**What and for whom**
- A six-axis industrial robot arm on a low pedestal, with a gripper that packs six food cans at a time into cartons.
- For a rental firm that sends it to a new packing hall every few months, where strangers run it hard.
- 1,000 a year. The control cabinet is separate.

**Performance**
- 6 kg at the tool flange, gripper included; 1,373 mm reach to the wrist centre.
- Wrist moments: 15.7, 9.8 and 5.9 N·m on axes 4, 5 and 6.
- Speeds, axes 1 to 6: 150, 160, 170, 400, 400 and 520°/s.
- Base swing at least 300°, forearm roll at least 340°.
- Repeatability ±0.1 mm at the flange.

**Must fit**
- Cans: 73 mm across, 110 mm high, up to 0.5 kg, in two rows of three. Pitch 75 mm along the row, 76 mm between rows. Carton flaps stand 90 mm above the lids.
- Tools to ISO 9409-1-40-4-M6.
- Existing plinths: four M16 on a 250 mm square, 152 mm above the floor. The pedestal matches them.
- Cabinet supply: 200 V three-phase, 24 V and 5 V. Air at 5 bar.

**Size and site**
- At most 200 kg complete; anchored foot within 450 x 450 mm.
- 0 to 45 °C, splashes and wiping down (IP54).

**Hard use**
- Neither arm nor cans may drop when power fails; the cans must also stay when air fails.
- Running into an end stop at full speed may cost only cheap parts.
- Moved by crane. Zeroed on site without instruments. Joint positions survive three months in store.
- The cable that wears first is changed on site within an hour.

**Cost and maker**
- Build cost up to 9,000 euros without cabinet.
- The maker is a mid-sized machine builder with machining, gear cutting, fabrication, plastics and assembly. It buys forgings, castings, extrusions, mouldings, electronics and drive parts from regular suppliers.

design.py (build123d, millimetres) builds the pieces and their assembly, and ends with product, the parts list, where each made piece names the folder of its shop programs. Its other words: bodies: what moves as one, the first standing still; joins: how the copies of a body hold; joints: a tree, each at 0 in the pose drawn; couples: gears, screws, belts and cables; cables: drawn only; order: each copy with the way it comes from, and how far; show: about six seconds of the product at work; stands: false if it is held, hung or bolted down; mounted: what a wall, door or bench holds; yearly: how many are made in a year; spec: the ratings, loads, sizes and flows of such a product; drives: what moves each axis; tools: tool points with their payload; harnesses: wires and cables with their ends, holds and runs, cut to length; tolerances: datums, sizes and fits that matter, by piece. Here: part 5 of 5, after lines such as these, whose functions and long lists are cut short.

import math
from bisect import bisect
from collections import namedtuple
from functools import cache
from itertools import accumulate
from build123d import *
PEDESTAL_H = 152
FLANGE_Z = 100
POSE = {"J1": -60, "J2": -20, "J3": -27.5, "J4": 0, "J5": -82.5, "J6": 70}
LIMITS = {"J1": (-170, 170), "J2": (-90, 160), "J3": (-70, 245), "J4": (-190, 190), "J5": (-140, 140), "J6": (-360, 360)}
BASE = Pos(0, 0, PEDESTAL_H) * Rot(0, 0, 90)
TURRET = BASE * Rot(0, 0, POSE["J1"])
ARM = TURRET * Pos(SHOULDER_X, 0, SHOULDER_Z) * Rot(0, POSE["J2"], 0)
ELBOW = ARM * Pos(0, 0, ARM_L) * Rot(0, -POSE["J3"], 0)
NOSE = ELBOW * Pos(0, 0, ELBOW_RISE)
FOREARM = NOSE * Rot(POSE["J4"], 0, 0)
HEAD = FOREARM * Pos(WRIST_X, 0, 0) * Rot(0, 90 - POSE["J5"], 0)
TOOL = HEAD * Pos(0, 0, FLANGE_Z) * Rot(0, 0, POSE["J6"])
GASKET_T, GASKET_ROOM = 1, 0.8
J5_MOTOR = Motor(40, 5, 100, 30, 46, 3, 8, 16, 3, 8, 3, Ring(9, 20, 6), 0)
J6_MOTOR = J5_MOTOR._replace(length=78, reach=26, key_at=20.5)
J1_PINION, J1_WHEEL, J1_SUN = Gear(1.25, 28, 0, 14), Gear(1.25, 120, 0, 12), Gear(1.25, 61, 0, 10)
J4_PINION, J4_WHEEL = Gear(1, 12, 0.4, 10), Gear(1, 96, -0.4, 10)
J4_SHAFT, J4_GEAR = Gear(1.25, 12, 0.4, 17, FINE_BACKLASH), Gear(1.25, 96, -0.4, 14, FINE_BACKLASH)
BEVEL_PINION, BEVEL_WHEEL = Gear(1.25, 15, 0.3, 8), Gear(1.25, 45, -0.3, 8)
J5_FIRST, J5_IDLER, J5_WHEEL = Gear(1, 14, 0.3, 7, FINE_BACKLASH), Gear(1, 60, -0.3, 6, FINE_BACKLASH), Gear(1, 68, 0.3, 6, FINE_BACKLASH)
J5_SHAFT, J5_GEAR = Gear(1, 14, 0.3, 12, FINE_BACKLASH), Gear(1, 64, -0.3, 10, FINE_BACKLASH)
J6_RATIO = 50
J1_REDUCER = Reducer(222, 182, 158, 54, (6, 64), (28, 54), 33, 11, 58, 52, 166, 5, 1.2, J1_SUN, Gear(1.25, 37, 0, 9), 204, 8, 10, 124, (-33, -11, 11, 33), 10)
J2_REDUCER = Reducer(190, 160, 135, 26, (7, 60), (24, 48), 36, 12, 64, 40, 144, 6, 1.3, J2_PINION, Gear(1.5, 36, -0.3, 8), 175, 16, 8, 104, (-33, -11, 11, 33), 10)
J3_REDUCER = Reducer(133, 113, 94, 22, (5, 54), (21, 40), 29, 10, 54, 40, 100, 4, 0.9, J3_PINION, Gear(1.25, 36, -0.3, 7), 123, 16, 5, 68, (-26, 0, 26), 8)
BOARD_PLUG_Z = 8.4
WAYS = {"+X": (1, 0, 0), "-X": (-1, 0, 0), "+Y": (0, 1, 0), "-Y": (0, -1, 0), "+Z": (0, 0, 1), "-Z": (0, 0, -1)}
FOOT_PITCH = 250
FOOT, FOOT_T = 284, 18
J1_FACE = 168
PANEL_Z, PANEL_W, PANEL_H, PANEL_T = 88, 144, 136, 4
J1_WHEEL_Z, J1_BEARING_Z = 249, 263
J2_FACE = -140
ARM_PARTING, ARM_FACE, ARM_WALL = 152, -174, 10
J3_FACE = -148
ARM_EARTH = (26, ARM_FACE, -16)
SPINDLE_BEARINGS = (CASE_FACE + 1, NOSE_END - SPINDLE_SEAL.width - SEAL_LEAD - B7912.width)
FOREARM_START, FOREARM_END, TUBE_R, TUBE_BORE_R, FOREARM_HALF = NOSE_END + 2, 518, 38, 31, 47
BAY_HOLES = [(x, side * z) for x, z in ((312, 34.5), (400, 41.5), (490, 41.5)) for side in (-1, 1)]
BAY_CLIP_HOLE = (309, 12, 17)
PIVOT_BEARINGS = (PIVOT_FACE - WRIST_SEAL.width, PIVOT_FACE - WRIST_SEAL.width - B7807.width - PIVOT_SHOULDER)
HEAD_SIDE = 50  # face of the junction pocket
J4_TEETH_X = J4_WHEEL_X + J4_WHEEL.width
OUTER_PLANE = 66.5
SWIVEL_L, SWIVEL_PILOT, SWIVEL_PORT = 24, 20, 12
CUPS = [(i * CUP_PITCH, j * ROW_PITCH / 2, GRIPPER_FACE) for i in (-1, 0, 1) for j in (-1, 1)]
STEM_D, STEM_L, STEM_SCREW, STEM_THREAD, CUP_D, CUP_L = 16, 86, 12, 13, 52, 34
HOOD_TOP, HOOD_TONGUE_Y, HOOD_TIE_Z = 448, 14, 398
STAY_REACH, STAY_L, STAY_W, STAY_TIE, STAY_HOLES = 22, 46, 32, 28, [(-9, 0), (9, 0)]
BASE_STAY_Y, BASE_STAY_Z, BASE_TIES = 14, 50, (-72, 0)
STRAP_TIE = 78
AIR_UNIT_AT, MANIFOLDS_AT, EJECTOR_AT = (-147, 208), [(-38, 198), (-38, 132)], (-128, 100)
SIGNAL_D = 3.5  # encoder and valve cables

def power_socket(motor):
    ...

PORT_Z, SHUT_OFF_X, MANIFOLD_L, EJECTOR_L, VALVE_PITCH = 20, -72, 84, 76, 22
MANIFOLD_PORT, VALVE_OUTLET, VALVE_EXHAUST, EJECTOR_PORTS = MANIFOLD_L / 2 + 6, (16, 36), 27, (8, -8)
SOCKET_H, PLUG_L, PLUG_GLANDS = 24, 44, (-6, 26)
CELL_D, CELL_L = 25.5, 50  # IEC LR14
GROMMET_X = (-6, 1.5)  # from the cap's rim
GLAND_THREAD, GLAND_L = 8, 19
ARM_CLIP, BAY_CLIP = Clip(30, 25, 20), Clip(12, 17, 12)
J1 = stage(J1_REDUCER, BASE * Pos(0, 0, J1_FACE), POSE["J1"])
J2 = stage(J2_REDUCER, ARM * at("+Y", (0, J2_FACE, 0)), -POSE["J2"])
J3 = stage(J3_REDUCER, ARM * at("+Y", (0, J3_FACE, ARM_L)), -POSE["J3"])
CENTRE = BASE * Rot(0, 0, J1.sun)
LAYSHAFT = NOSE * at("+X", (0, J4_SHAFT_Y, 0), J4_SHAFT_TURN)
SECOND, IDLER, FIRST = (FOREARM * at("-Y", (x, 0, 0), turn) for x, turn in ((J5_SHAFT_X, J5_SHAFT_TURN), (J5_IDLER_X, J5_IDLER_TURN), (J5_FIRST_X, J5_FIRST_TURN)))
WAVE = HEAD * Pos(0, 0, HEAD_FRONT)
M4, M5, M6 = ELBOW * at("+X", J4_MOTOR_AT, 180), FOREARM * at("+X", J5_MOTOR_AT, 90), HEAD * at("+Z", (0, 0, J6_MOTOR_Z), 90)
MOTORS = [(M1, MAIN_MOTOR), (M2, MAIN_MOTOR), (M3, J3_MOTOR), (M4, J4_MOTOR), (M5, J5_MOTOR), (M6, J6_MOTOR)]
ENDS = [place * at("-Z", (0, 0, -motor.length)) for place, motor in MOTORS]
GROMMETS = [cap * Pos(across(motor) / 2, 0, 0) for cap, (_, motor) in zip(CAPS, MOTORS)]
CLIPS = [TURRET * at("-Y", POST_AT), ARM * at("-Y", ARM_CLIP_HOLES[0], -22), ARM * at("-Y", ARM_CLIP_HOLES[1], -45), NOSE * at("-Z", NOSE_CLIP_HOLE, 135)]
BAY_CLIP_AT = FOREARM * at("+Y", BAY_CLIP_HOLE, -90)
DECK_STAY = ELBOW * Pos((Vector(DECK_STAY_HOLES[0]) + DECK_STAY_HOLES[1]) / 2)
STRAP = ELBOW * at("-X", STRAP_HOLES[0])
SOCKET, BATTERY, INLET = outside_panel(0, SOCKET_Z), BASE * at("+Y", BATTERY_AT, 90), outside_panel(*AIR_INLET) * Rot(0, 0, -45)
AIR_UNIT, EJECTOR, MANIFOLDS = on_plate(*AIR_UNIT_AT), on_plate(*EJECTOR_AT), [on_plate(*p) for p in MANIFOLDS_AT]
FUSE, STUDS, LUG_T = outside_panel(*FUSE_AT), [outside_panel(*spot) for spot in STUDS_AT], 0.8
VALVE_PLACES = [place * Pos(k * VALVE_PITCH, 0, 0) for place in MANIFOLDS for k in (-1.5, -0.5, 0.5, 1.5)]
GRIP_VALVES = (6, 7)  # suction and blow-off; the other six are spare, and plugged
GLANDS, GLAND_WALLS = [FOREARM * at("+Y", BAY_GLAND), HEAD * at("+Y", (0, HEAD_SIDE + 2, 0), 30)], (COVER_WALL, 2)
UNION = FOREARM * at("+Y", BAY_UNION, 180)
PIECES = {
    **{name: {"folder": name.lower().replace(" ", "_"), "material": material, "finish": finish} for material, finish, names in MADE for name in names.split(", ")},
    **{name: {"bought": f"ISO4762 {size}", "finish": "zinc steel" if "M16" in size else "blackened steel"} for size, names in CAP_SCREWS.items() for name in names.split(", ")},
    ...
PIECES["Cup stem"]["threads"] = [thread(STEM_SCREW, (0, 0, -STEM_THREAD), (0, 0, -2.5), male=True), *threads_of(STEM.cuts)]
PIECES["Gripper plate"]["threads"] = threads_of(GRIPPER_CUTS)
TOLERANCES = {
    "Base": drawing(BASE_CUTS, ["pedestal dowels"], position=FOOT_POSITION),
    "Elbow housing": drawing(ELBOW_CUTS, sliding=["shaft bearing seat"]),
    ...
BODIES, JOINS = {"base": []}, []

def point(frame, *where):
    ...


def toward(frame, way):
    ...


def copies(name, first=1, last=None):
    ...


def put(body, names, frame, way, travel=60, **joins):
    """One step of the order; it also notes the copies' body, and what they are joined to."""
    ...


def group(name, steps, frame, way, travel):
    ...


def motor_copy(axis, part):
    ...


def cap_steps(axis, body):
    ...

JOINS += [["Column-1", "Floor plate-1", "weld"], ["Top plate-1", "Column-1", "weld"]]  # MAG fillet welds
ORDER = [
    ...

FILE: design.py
    # The collets of the push-in ports grip these plugs
    *[put("elbow", f"Valve plug-{n}", ELBOW, "-Y", press=f"Solenoid valve-{k}") for n, k in enumerate((k for k in range(1, 9) if k not in GRIP_VALVES), 1)],
    put("elbow", "Exhaust plug-1", ELBOW, "-Y", press=f"Solenoid valve-{GRIP_VALVES[1]}"),
    put("elbow", "Manifold plug-1", ELBOW, "-X", 20, press="Valve manifold-2"),
    put("elbow", "Vacuum ejector-1", ELBOW, "-Y"),
    put("elbow", copies("Air unit screw", 1, 8), ELBOW, "+Y"),
    put("elbow", "Cable stay-1", ELBOW, "+Y"),
    put("elbow", copies("Stay screw", 1, 2), ELBOW, "+Z"),
    put(["tool", "wrist"], ["Swivel spool-1", "Swivel ring-1"], HEAD, "+Z"),
    *group("gripper", [put("tool", "Gripper plate-1", TOOL, "+Z"), put("tool", "Gripper O-ring-1", TOOL, "-Z")], TOOL, "+Z", 60),
    put("tool", copies("Gripper screw", 1, 4), TOOL, "+Z", 70),
    put("tool", copies("Gallery plug", 1, 2), TOOL, "+X", 20),
    put("tool", copies("Gallery plug", 3, 4), TOOL, "-X", 20),
    put("tool", "Gallery plug-5", TOOL, "+Y", 20),
    *[step for k in range(1, len(CUPS) + 1) for step in group(f"stem {k}", [put("tool", f"Cup stem-{k}", TOOL, "+Z"), put("tool", f"Check valve-{k}", TOOL, "-Z")], TOOL, "+Z", 60)],
    *[put("tool", f"Suction cup-{k + 1}", TOOL, "+Z", 20, snap=f"Cup stem-{k + 1}") for k in range(len(CUPS))],
    put("base", "Battery case-1", BASE, "+Y", 70),
    put("base", copies("Cell", 1, 4), BASE, "+Y", 70),
    put("base", "Battery lid-1", BASE, "+Y"),
    put("base", copies("Battery screw", 1, 2), BASE, "+Y"),
    put("base", "Panel gasket-1", BASE, "-X"),
    *group("connector panel", [
        put("base", "Connector panel-1", BASE, "-X"),
        put("base", "Base socket-1", BASE, "-X"),
        put("base", copies("Socket screw", 1, 4), BASE, "-X"),
        put("base", ["Air inlet-1", "Fuse holder-1", *copies("Earth stud", 1, 2)], BASE, "-X"),
        put("base", [*copies("Bulkhead nut", 1, 2), *copies("Earth nut", 1, 2)], BASE, "+X"),
        put("base", "Air elbow-1", BASE, "+X", press="Air inlet-1"),  # in its collet
        put("base", "Base stay-1", BASE, "+X"),
        put("base", copies("Panel stay screw", 1, 2), BASE, "-X"),
        put("base", copies("Panel stay nut", 1, 2), BASE, "+X")], BASE, "-X", 180),
    put("base", copies("Panel screw", 1, 4), BASE, "-X"),
    *[put(body, f"Large cap gasket-{k + 1}" if k < 3 else "Small cap gasket-1", ENDS[k], "+Z", 30) for k, body in enumerate(("turret", "turret", "elbow", "elbow"))],
    put("turret", "Cable clip-1", TURRET, "-Y"),
    put("lower arm", ["Cable clip-2", "Cable clip-3"], ARM, "-Y"),
    put("elbow", "Cable clip-4", NOSE, "-Z", 30),
    put("forearm", "Bay clip-1", FOREARM, "+Y"),
    put("turret", "Clip screw-1", TURRET, "-Y"),
    put("lower arm", copies("Clip screw", 2, 3), ARM, "-Y"),
    put("elbow", "Clip screw-4", NOSE, "-Z", 30),
    put("forearm", "Clip screw-5", FOREARM, "+Y"),
    put("lower arm", "Earth screw-1", ARM, "-Y"),
    *group("motor cover", [
        put("forearm", "Motor cover-1", FOREARM, "+Y"),
        put("forearm", ["Cable gland-1", "Vacuum union-1"], FOREARM, "+Y"),
        put("forearm", ["Gland nut-1", "Bulkhead nut-3"], FOREARM, "-Y"),
        put("forearm", "Air elbow-2", FOREARM, "-Y", press="Vacuum union-1")], FOREARM, "+Y", 60),
    put("forearm", copies("Motor cover screw", 1, len(BAY_HOLES)), FOREARM, "+Y"),
    put("wrist", "Tail gasket-1", HEAD, "-Z"),
    put("wrist", "Tail cover-1", HEAD, "-Z"),
    put("wrist", copies("Tail screw", 1, 4), HEAD, "-Z"),
    put("wrist", "Side gasket-1", HEAD, "+Y"),
    *group("side plate", [put("wrist", "Wrist side plate-1", HEAD, "+Y"), put("wrist", "Cable gland-2", HEAD, "+Y"), put("wrist", "Gland nut-2", HEAD, "-Y")], HEAD, "+Y", 60),
    put("wrist", copies("Side plate screw", 1, 5), HEAD, "+Y"),
    put("lower arm", "Arm cover-1", ARM, "-Y"),
    put("lower arm", copies("Arm cover screw", 1, 4), ARM, "-Y"),
    *cap_steps(1, "turret"), *cap_steps(2, "turret"), *cap_steps(3, "elbow"), *cap_steps(4, "elbow"),
    put("base", "Base plug-1", BASE, "-X", press="Base socket-1"),  # it is plugged in, and the socket's locking lever holds it
]


# ---------------------------------------------------------------- joints and gearing
def hinge(name, parent, frame, way="+Z", height=0, moves=None):
    return {"name": name, "type": "hinge", "on": parent, "moves": moves or name, "at": point(frame, Vector(WAYS[way]) * height), "axis": toward(frame, way)}


def axis(name, parent, moves, frame, way, height):
    return hinge(name, parent, frame, way, height, moves) | {"range": [limit - POSE[name] for limit in LIMITS[name]]}


def mesh(follower, driver, gears, between, sense=-1):
    return {"follows": follower, "drive": driver, "ratio": sense * gears[1].teeth / gears[0].teeth, "between": between}


def reducer_joints(joint, place, reducer, carrier):
    cranks = [hinge(f"{joint} crankshaft {k + 1}", carrier, place.cranks[k], height=reducer.middle) for k in (0, 1)]
    return cranks + [hinge(f"{joint} disc {k + 1}", f"{joint} crankshaft 1", place.cranks[0] * Pos(side * reducer.throw, 0, 0), height=reducer.middle - side * reducer.disc / 2) for k, side in enumerate((1, -1))]


def reducer_couples(joint, reducer, sense, output):
    cranks = [{"follows": f"{joint} crankshaft {k}", "drive": joint, "ratio": sense * reducer.pins, "between": [f"{joint} crankshaft-{k}", f"{joint} {output}-1"], "unit": True} for k in (1, 2)]
    return cranks + [{"follows": f"{joint} disc {k}", "drive": f"{joint} crankshaft 1", "ratio": -1, "between": [f"{joint} cycloid disc-{k}", f"{joint} crankshaft-1"], "unit": True} for k in (1, 2)]


def sun_couple(follower, copy, joint, reducer, sense):
    """The sun gear turns in the case while the crank gears ride on the carrier."""
    ratio = reducer.planet.teeth / reducer.sun.teeth + 1 / reducer.pins
    return {"follows": follower, "drive": f"{joint} crankshaft 1", "ratio": sense * ratio, "between": [copy, f"{joint} crankshaft-1"], "planet": True}


JOINTS = [
    axis("J1", "base", "turret", BASE, "+Z", J1_FACE + J1_REDUCER.middle),
    axis("J2", "turret", "lower arm", ARM, "+Y", J2_FACE + J2_REDUCER.middle),
    axis("J3", "lower arm", "elbow", ELBOW, "-Y", -J3_FACE - J3_REDUCER.middle),
    axis("J4", "elbow", "forearm", NOSE, "+X", SPINDLE_BEARINGS[1]),
    axis("J5", "forearm", "wrist", HEAD, "-Y", -PIVOT_BEARINGS[1]),
    axis("J6", "wrist", "tool", WAVE, "+Z", 22),
    *reducer_joints("J1", J1, J1_REDUCER, "base"), *reducer_joints("J2", J2, J2_REDUCER, "lower arm"), *reducer_joints("J3", J3, J3_REDUCER, "lower arm"),
    hinge("centre gear", "turret", CENTRE, height=J1_BEARING_Z),
    hinge("J4 layshaft", "elbow", LAYSHAFT, height=J4_TEETH_X),
    *[hinge(name, "forearm", shaft, height=OUTER_PLANE) for name, shaft in (("J5 layshaft", SECOND), ("J5 idler", IDLER), ("J5 bevel shaft", FIRST))],
    *[hinge(f"J{k + 1} rotor", parent, MOTORS[k][0]) for k, parent in enumerate(("turret", "turret", "elbow", "elbow", "forearm", "wrist"))],
]
COUPLES = [
    *reducer_couples("J1", J1_REDUCER, 1, "pin case"), *reducer_couples("J2", J2_REDUCER, -1, "carrier"), *reducer_couples("J3", J3_REDUCER, -1, "pin case"),
    sun_couple("centre gear", "Centre gear-1", "J1", J1_REDUCER, -1),
    mesh("J1 rotor", "centre gear", (J1_PINION, J1_WHEEL), ["J1 pinion-1", "J1 wheel-1"], sense=1),
    sun_couple("J2 rotor", "J2 pinion-1", "J2", J2_REDUCER, 1),
    sun_couple("J3 rotor", "J3 pinion-1", "J3", J3_REDUCER, 1),
    mesh("J4 layshaft", "J4", (J4_SHAFT, J4_GEAR), ["J4 pinion shaft-1", "J4 output gear-1"]),
    mesh("J4 rotor", "J4 layshaft", (J4_PINION, J4_WHEEL), ["J4 pinion-1", "J4 wheel-1"]),
    mesh("J5 layshaft", "J5", (J5_SHAFT, J5_GEAR), ["J5 pinion shaft-1", "J5 output gear-1"]),
    mesh("J5 idler", "J5 layshaft", (J5_IDLER, J5_WHEEL), ["J5 idler-1", "J5 wheel-1"]),
    mesh("J5 bevel shaft", "J5 idler", (J5_FIRST, J5_IDLER), ["J5 bevel shaft-1", "J5 idler-1"]),
    mesh("J5 rotor", "J5 bevel shaft", (BEVEL_PINION, BEVEL_WHEEL), ["Bevel pinion-1", "Bevel wheel-1"], sense=1),
    {"follows": "J6 rotor", "drive": "J6", "ratio": -J6_RATIO, "between": ["Wave generator-1", "Flexspline-1"], "unit": True},
]
# Ratios 139.5, 121, 121, 64, 66.6 and 50 put the motors at 3200 to 4450 rpm at full speed.
# The torques count 80% for a cycloidal reducer and 70% for the strain wave unit; the teeth of the output pinions set the peaks of J4 and J5.
DRIVES = [{"joint": f"J{k + 1}", "by": [motor_copy(k + 1, "stator"), motor_copy(k + 1, "rotor")], "rated": rated, "peak": peak, "speed": speed, "brake": True}
          for k, (rated, peak, speed) in enumerate([(490, 1225, 150), (412, 1029, 160), (230, 612, 170), (45, 90, 400), (24, 30, 400), (11, 33, 520)])]


def plumb(swing, shoulder, elbow, twist, seconds, roll=0):
    """A move that keeps the gripper upright."""
    return {"move": {"J1": swing, "J2": shoulder, "J3": elbow, "J4": roll, "J5": shoulder - elbow, "J6": twist}, "seconds": seconds}

# ---------------------------------------------------------------- wiring
# All rails come from the cabinet through the base socket; its two-channel stop circuit cuts the drives and lets the brakes close.
#   200 V three-phase, one amplifier channel a motor: 7 A on J1 and J2, 4.5 A on J3, 2.6 A on J4, 1.5 A on J5, 1 A on J6; three times that for seconds. Contacts 1 to 18, of 30 A.
#   24 V brake output, 0.3 to 0.6 A a motor. Contacts 19 to 30.
#   5 V, 0.05 A and an RS-485 pair for each encoder board, on a screened cable. Contacts 31 to 48, and 49 for their return.
#   6 V from the cells in the base, through a 0.5 A fuse and inside the same screens, to each encoder board, which keeps its count of turns with it and reports when it is low.
#   24 V outputs, 0.05 A a valve, on one cable to each valve terminal, and 24 V and an input for the vacuum sensor. Contacts 50 to 62.
#   Earth: from the socket's leading PE contact to the first stud of the panel, to each motor's case and the link that it is bolted to, and to the lower arm.
#   Screens: on the second stud of the panel, and through each encoder board on its motor's case.
# Air at 5 bar runs from the base through the service unit to both valve terminals. Valve 6 drives the ejector and is normally open, so the grip holds without current;
# the ejector's non-return valve holds it without air. Valve 7 is normally closed and blows the cans off; with its exhaust plugged it cannot vent the vacuum.
# Vacuum runs on through the swivel to the cups, which hold 108 N each at -0.6 bar.
def end(copy, by, frame, where, way, **more):
    return {"on": copy, "by": by, "at": point(frame, *where), "along" if by == "strip" else "out": toward(frame, way), **more}


def free_end(body, by, frame, where, way):
    return {"body": body, "by": by, "at": point(frame, *where), "along": toward(frame, way)}


def plug(*where, **more):
    return end(*where, keyed="branch length", **more)


def inline(by, z, way, **more):
    """One half of a plug pair in the forearm's bay."""
    return {"body": "forearm", "by": by, "at": point(FOREARM, 362, 29, z), "out": toward(FOREARM, way), "row": toward(FOREARM, "+Z"), **more}


def hold(frame, where, way, **by):
    return {**by, "at": point(frame, *where), "along": toward(frame, way)}


def clipped(copy, frame, clip):
    return hold(frame, (-clip.reach, 0, clip.bore / 2 + 2), "+Y", by=copy)


def covered(cover, *via):
    return {"via": list(via), "cover": cover}


POWER = [(1.5, 7, 0.6), (1.5, 7, 0.6), (0.75, 4.5, 0.6), (0.34, 2.6, 0.3), (0.25, 1.5, 0.3), (0.25, 1, 0.3)]  # mm2, motor A, brake A
POWER_CORES = [("U", "red"), ("V", "white"), ("W", "black"), ("PE", "green-yellow"), ("BRAKE", "brown"), ("BRAKE_0V", "blue")]
ENCODER_CORES = [("+5V", "red"), ("GND", "black"), ("SD_P", "yellow"), ("SD_N", "green"), ("BAT", "pink"), ("SCREEN", "grey")]  # the last is the screen's drain wire
VALVE_CORES = [("OUT1", "brown"), ("OUT2", "white"), ("0V", "blue"), ("OUT3", "black"), ("OUT4", "grey")]
SENSOR_CORES = [("24V", 1, "brown"), ("0V", 3, "blue"), ("GRIPPED", 4, "black")]
POWER_PAIR, SIGNAL_PAIR = ("Micro-Fit 2x3", 14), ("Micro-Fit 2x4", -2)
AXES = range(1, 7)


def power_cores(axis):
    """Net, pin at the motor, mm2, colour and amps."""
    area, amps, brake = POWER[axis - 1]
    return [(net if net == "PE" else f"J{axis}_{net}", k + 1, area if k < 4 else 0.25, colour, (amps, amps, amps, 0, brake, brake)[k]) for k, (net, colour) in enumerate(POWER_CORES)]


# J1 twists the 335 mm on its axis, and J4 the 375 mm on its own, by 510 degrees a metre at their limits. So motors and brakes have loose
# fine-stranded wires, which bear over 1100, and no cable there is thicker than 3.5 mm, which bears 570. The polyurethane hoses shear by 2.7%, well inside their elastic range.
def power_wires(axis):
    starts = [*(f"socket.{3 * axis - k}" for k in (2, 1, 0)), "earths.1", *(f"socket.{18 + 2 * axis - k}" for k in (1, 0))]
    return [[net, start, f"m{axis}.{pin}", f"{area} mm2 flex {colour}", amps] for start, (net, pin, area, colour, amps) in zip(starts, power_cores(axis))]


def encoder_cable(start, finish, first=0, last=0):
    """first and last: the pins that others have taken at each end."""
    cores = [[net, str(first + k), str(last + k), colour, 0.05] for k, (net, colour) in enumerate(ENCODER_CORES, 1)]
    return {"kind": "5x0.08 screened robot cable with a twisted pair and a drain wire", "d": SIGNAL_D, "from": start, "to": finish, "cores": cores}


def encoder_tails(strip, first, ends):
    return [[net, f"{strip}.{first + k}", to, f"AWG28 PTFE {colour}", 0.05] for k, ((net, colour), to) in enumerate(zip(ENCODER_CORES, ends), 1)]


def pins_of(name):
    return [f"{name}.{k + 1}" for k in range(len(ENCODER_CORES))]


def base_tails(axis):
    supply, plus, minus = (f"socket.{28 + 3 * axis + k}" for k in range(3))
    return encoder_tails("fan", 6 * axis - 6, [supply, "minus.1", plus, minus, "plus.1", "screens.1"])


def board_plug(axis):
    return {"board": f"Encoder board-{axis}", "ref": "J1", "keyed": "branch length"}


def valve_cable(bank):
    cores = [[f"V{bank}_{net}", str(45 + 5 * bank + k), str(k + 1), colour, 0.2] for k, (net, colour) in enumerate(VALVE_CORES)]
    return {"kind": "5x0.08 robot cable", "d": SIGNAL_D, "from": "socket", "to": f"v{bank}", "cores": cores}


SENSOR_CABLE = {"kind": "3x0.08 robot cable", "d": 3, "from": "socket", "to": "sensor",
                "cores": [[f"VACUUM_{net}", str(60 + k), str(pin), colour, 0.03] for k, (net, pin, colour) in enumerate(SENSOR_CORES)]}
WRIST_CABLE = {"kind": "6x0.14 robot cable", "d": 4.5, "from": "tail", "to": "s6", "cores": [[net, str(6 + pin), str(6 + pin), colour, amps] for net, pin, _, colour, amps in power_cores(6)]}


def hose(start, finish, d=6):
    return {"kind": {6: "PU hose 6x4", 4: "PU hose 4x2.5"}[d], "d": d, "from": start, "to": finish}


def air_link(name, start, finish, *way, d=6, after="Air unit screw-8"):
    return {"name": name, "after": after, "ends": {"a": start, "b": finish}, "runs": [["a", *way, "b"]], "cables": [hose("a", "b", d)]}


def switched_link(name, valve, port, length):
    place = VALVE_PLACES[valve - 1]
    return air_link(name, end(f"Solenoid valve-{valve}", "fitting", place, (0, *VALVE_OUTLET), "+Z"), end("Vacuum ejector-1", "fitting", EJECTOR, (EJECTOR_L / 2 + 6, port, PORT_Z), "+X"),
                    length, point(place, 2, port - 14, 58), d=4)


LOOP_SLEEVE = f"grey sleeve {ARM_CLIP.bore}"
PLUG_EXITS = [toward(TURRET, "+X"), toward(TURRET, "-Y"), toward(ELBOW, "-Y"), toward(ELBOW, "-Z")]
HARNESSES = [
    # The panel and the clips hang loose while the harness goes in, and their screws are tightened after it
    {"name": "Arm harness", "after": "Clip screw-5",
     "ends": {
         "socket": plug("Connector panel-1", "heavy-duty 72", SOCKET, (0, 0, -6), "-Z", drawn="Base socket-1", amps=30),
         "fan": free_end("base", "strip", BASE, (BASE_TIES[0], 0, BASE_STAY_Z + 25), "-Z"),
         "cells": plug("Battery case-1", "JST XH 2", BATTERY, (0, 0, -CELL_L), "-Z", after="Battery screw-2"),
         "plus": free_end("base", "splice", BASE, (-76, 34, 102), "-Y"),
         "minus": free_end("base", "splice", BASE, (-45, 52, 98), "-X"),
         "fuse": end("Fuse holder-1", "solder", FUSE, (0, 0, -26), "-Z", row=toward(FUSE, "+Y"), pitch=5, after="Bulkhead nut-2"),
         "earths": free_end("base", "splice", BASE, (-106, -20, 88), (1, 0, 0.5)),
         "screens": free_end("base", "splice", BASE, (-100, -42, 76), (1, 0, 0.5)),
         **{name: end("Connector panel-1", "ring M5", STUDS[k], (0, 0, -PANEL_T), "-Y", row=toward(STUDS[k], "-Z"), after=f"Earth stud-{k + 1}") for k, name in enumerate(("earth", "screen earth"))},
         "arm earth": end("Lower arm-1", "ring M4", ARM, ARM_EARTH, (-0.5, 0, -1), row=toward(ARM, "-Y")),
         "air": plug("Air elbow-1", "fitting", INLET, (10, 0, -19.5), "+X"),
         **{f"m{k + 1}": plug(motor_copy(k + 1, "case"), "M17 6", MOTORS[k][0], power_socket(MOTORS[k][1]), "+X", exit=PLUG_EXITS[k]) for k in range(4)},
         "m5": plug("J5 motor case-1", "Nano-Fit 2x3", M5, Vector(power_socket(J5_MOTOR)) - (4, 0, 6), "-Z", row=toward(M5, "+Y")),
         "m6": inline(*POWER_PAIR, "-X", mates="Wrist harness.power"),
         "s6": inline(*SIGNAL_PAIR, "-X", mates="Wrist harness.signal"),
         **{f"s{k + 1}": free_end(body, "strip", GROMMETS[k], (GROMMET_X[0], 0, BOARD_PLUG_Z - GASKET_ROOM), "-X") for k, body in enumerate(("turret", "turret", "elbow", "elbow"))},
         "s5": free_end("forearm", "strip", FOREARM, (BAY_CLIP_HOLE[0] + 30, 23, 5), "+X"),
         **{f"e{k}": board_plug(k) for k in range(1, 6)},
         **{f"v{k + 1}": plug(f"Valve manifold-{k + 1}", "M8 5", place, (0, 0, -8), "-Z") for k, place in enumerate(MANIFOLDS)},
         "sensor": plug("Vacuum ejector-1", "M8 4", EJECTOR, (0, 0, -8), "-Z", exit=toward(ELBOW, "-Z")),
         "supply": plug("Air unit-1", "fitting", AIR_UNIT, (SHUT_OFF_X - 24, 0, PORT_Z), "-X"),
         "vacuum": plug("Vacuum ejector-1", "fitting", EJECTOR, (-EJECTOR_L / 2 - 6, 0, PORT_Z), "-X"),
         "union": plug("Air elbow-2", "fitting", UNION, (10, 0, -19.5), "+X")},
     "holds": {
         **{name: hold(BASE, (x, 0, BASE_STAY_Z), way, tie="Base stay-1", after="Panel stay nut-2") for name, x, way in zip(("drop", "base"), BASE_TIES, ("-Z", "+Z"))},
         "hood": hold(TURRET, (0, 0, HOOD_TIE_Z), "+Z", tie="Cable hood-1"),
         "brow": hold(TURRET, (-6, -40, 430), "-Y"),
         "motors": hold(TURRET, (72, 34, 412), (0.4, 1, -0.2)),
         **{f"cap {k + 1}": hold(place, (-1, 0, BOARD_PLUG_Z - GASKET_ROOM), "-X", by=f"Cap grommet-{k + 1}", after=f"Cap grommet-{k + 1}") for k, place in enumerate(GROMMETS)},
         "post": clipped("Cable clip-1", CLIPS[0], ARM_CLIP),
         "hub": clipped("Cable clip-2", CLIPS[1], ARM_CLIP),
         "head": clipped("Cable clip-3", CLIPS[2], ARM_CLIP),
         "nose": clipped("Cable clip-4", CLIPS[3], ARM_CLIP),
         "strap": hold(STRAP, (STRAP_TIE, 0, -9), "+Y", tie="Cable strap-1"),
         "deck": hold(DECK_STAY, (0, STAY_REACH + 7, STAY_TIE), "+X", tie="Cable stay-1"),
         "bay": clipped("Bay clip-1", BAY_CLIP_AT, BAY_CLIP)},
     "runs": [
         ["socket", 95, "fan", 25, "drop", 120, point(BASE, BASE_TIES[0] / 2, 0, 14), "base", HOOD_TIE_Z - BASE_STAY_Z + 2, "hood"], ["air", 96, "fan"],
         ["cells", 60, "minus", 41, "plus", 50, "fan"], ["fuse", 60, "plus"], ["earth", 48, "earths", 50, "fan"], ["screen earth", 48, "screens", 65, "fan"], ["hub", 44, "arm earth"],
         covered("sleeve", "hood", 98, "motors"), covered("sleeve", "motors", 180, "m1"), covered("sleeve", "motors", 130, "m2"),
         ["motors", 245, point(TURRET, 66, 150, 442), point(TURRET, 34, 188, 447), point(TURRET, 2, 165, 447), "cap 1"],
         ["motors", 225, point(TURRET, 88, 120, 372), point(TURRET, 122, 146, 352), point(TURRET, 149, 143, 378), "cap 2"],
         ["hood", 64, "brow"], covered("sleeve", "brow", 170, point(TURRET, -22, -92, 385), "post"),
         covered(LOOP_SLEEVE, "post", 530, point(TURRET, 10, -155, 195), point(TURRET, 75, -170, 172), point(TURRET, 145, -180, 215), point(TURRET, 178, -188, 310), "hub"),
         covered("grey sleeve", "hub", 579, point(ARM, 0, ARM_FACE - 15, 20), point(ARM, 0, ARM_FACE - 15, 460), "head"),
         covered(LOOP_SLEEVE, "head", 480, point(ELBOW, 100, -200, -15), point(ELBOW, 205, -140, -8), point(ELBOW, 222, -60, 15), "nose"),
         covered("sleeve", "nose", 115, "m3"), ["nose", 180, "cap 3"],
         covered("sleeve", "nose", 340, point(ELBOW, 70, 50, -25), point(ELBOW, 0, 50, -68), point(ELBOW, -62, 48, -38), "strap"),
         covered("sleeve", "strap", 76, "m4"), ["strap", 104, "cap 4"], ["strap", 215, "v1"], ["strap", 150, "v2"], ["strap", 130, "sensor"],
         ["strap", 370, point(ELBOW, -200, 0, 190), point(ELBOW, -270, -30, 205), "supply"],
         covered("sleeve", "strap", 118, "deck"), ["vacuum", 360, point(ELBOW, -235, -70, 100), point(ELBOW, -262, -35, 100), point(ELBOW, -220, -2, 100), "deck"],
         covered("braid", "deck", 378, point(FOREARM, FOREARM_START + 20, 0, 0), "bay"),
         ["bay", 90, "m5"], ["bay", 31, "s5", 38, "e5"], ["bay", 55, "m6"], ["bay", 48, "s6"], ["bay", 92, point(FOREARM, 352, 14, -22), "union"],
         *[[f"cap {k}", 5, f"s{k}", length, f"e{k}"] for k, length in zip(AXES, (28, 28, 28, 5.2))]],
     "wires": [["CELLS", "cells.1", "fuse.1", "AWG24 red", 0.1], ["BAT", "fuse.2", "plus.1", "AWG24 pink", 0.1], ["GND", "cells.2", "minus.1", "AWG24 black", 0.1],
               ["GND", "socket.49", "minus.1", "AWG22 black", 0.3], ["SCREEN", "screens.1", "screen earth.1", "0.75 mm2 flex grey"],
               *(["PE", "earths.1", to, "1.5 mm2 flex green-yellow"] for to in ("socket.PE", "earth.1", "arm earth.1")),
               *(wire for k in AXES for wire in (*power_wires(k), *base_tails(k))),
               *(wire for k in range(1, 6) for wire in encoder_tails(f"s{k}", 0, pins_of(f"e{k}")))],
     "cables": [*(encoder_cable("fan", f"s{k}", 6 * k - 6) for k in AXES), valve_cable(1), valve_cable(2), SENSOR_CABLE, hose("air", "supply"), hose("vacuum", "union")]},
    # The loop over J5 wears first, so it is a harness of its own. Its two glands are threaded on before the housings of its plug pair.
    {"name": "Wrist harness", "after": "Earth screw-1",
     "ends": {
         "power": inline(*POWER_PAIR, "+X", mates="Arm harness.m6", fitted_in_place=True),
         "signal": inline(*SIGNAL_PAIR, "+X", mates="Arm harness.s6", fitted_in_place=True),
         "tail": free_end("forearm", "strip", GLANDS[0], (0, 0, -GLAND_THREAD), "-Z"),
         "s6": free_end("wrist", "strip", GLANDS[1], (0, 0, -GLAND_THREAD), "-Z"),
         "m6": plug("J6 motor case-1", "Nano-Fit 2x3", M6, power_socket(J6_MOTOR), "+X", row=toward(M6, "+Y")),
         "e6": board_plug(6)},
     "holds": {name: hold(GLANDS[k], (0, 0, 13), "+Z", by=f"Cable gland-{k + 1}", after=f"Cable gland-{k + 1}") for k, name in enumerate(("exit", "wrist"))},
     "runs": [["power", 55, "tail", 21, "exit"], ["signal", 55, "tail"], covered("sleeve", "exit", 365, "wrist"), ["wrist", 21, "s6", 11, "m6"],
              ["s6", 62, point(HEAD, 0, 23, -16), point(HEAD, 0, 23, -34), "e6"]],
     "wires": [*([net, f"{strip}.{6 + pin}", f"{to}.{pin}", f"AWG26 flex {colour}", amps] for strip, to in (("tail", "power"), ("s6", "m6")) for net, pin, _, colour, amps in power_cores(6)),
               *encoder_tails("tail", 0, pins_of("signal")), *encoder_tails("s6", 0, pins_of("e6"))],
     "cables": [WRIST_CABLE, encoder_cable("tail", "s6")]},
    air_link("Wrist hose", end("Vacuum union-1", "fitting", UNION, (0, 0, 16), "+Z"), end("Swivel ring-1", "fitting", HEAD, (0, HEAD_SIDE + 10, FLANGE_Z + SWIVEL_PORT), "+Y"), 420, after="Side plate screw-5"),
    air_link("Valve supply", end("Air unit-1", "fitting", AIR_UNIT, (34, MANIFOLDS_AT[0][1] - AIR_UNIT_AT[1], PORT_Z), "+X"), end("Valve manifold-1", "fitting", MANIFOLDS[0], (-MANIFOLD_PORT, 0, PORT_Z), "-X"), 27),
    air_link("Valve link", *(end(f"Valve manifold-{k + 1}", "fitting", place, (MANIFOLD_PORT, 0, PORT_Z), "+X") for k, place in enumerate(MANIFOLDS)), 110),
    *map(switched_link, ("Suction air", "Blow-off air"), GRIP_VALVES, EJECTOR_PORTS, (120, 148)),
]


def floor_cable(d, *stations):
    return {"d": d, "finish": "black rubber", "through": [["base", list(where), list(way)] for where, way in stations]}


# The cell's own cables: power and signal to the cabinet, and the site's earth to a base bolt. They are only drawn, without cores, lug or far ends
SUPPLY_CABLES = [
    *[floor_cable(14, (point(SOCKET, x, 40, SOCKET_H + 24), (0, 0, -1)), ((-30 - x / 2, -188, 150), (0, 0.2, -1)), ((-8 - x / 2, -176 - x / 4, 76), (1, 0.3, -1)), ((48 - x / 2, -168 - x / 3, 44), (1, -0.3, -0.5)), ((68 - x / 2, -260, 8), (0, -1, 0))) for x in PLUG_GLANDS],
    floor_cable(18, ((-FOOT_PITCH / 2, FOOT / 2, PEDESTAL_H + 9), (0, 1, 0)), ((-150, 180, 70), (-0.4, 0, -1)), ((-250, 150, 10), (-1, -0.5, 0)), ((-403, -21, 10), (-0.45, -1, 0)), ((-485, -246, 10), (-0.35, -1, 0))),
]

product = {
    "name": "Six-axis handling robot, 6 kg, 1373 mm",
    "yearly": 1000,
    "pieces": PIECES,
    "tolerances": TOLERANCES,
    "bodies": BODIES,
    "joins": JOINS,
    "joints": JOINTS,
    "couples": COUPLES,
    "drives": DRIVES,
    "tools": [{"on": "Tool flange-1", "at": point(TOOL, 0, 0, 0), "payload_kg": 6}],
    "harnesses": HARNESSES,
    "cables": SUPPLY_CABLES,
    "order": ORDER,
    "show": [plumb(-40, 25, 8, -50, 1), plumb(-40, 45, -6, -50, 0.8), plumb(-40, 25, 8, -50, 0.7), plumb(60, 35, 25, 130, 1.4), plumb(60, 48, 14, 130, 0.8),
             plumb(60, 30, 30, 130, 0.7), plumb(20, 10, 35, -235, 1.4, roll=80), plumb(0, 0, 0, 0, 1.2)],
    "stands": False,
    "mounted": ["Floor plate-1", *copies("Anchor bolt", 1, 4)],
    "spec": {"grams": 179000, "mates": [["Tool flange-1", "PCD 40"], ["Base-1", f"holes {FOOT_PITCH}"]],
             "flows": [{"of": "air", "bar": 0.8, "in": point(HEAD, 0, HEAD_SIDE + 8, FLANGE_Z + SWIVEL_PORT), "out": point(TOOL * Pos(CUPS[0]), 0, 0, STEM_L + 8), "bore": 2}],
             "loads": [{"joint": "J4", "newton_metres": 15.7}, {"joint": "J5", "newton_metres": 9.8}, {"joint": "J6", "newton_metres": 5.9}]},
}
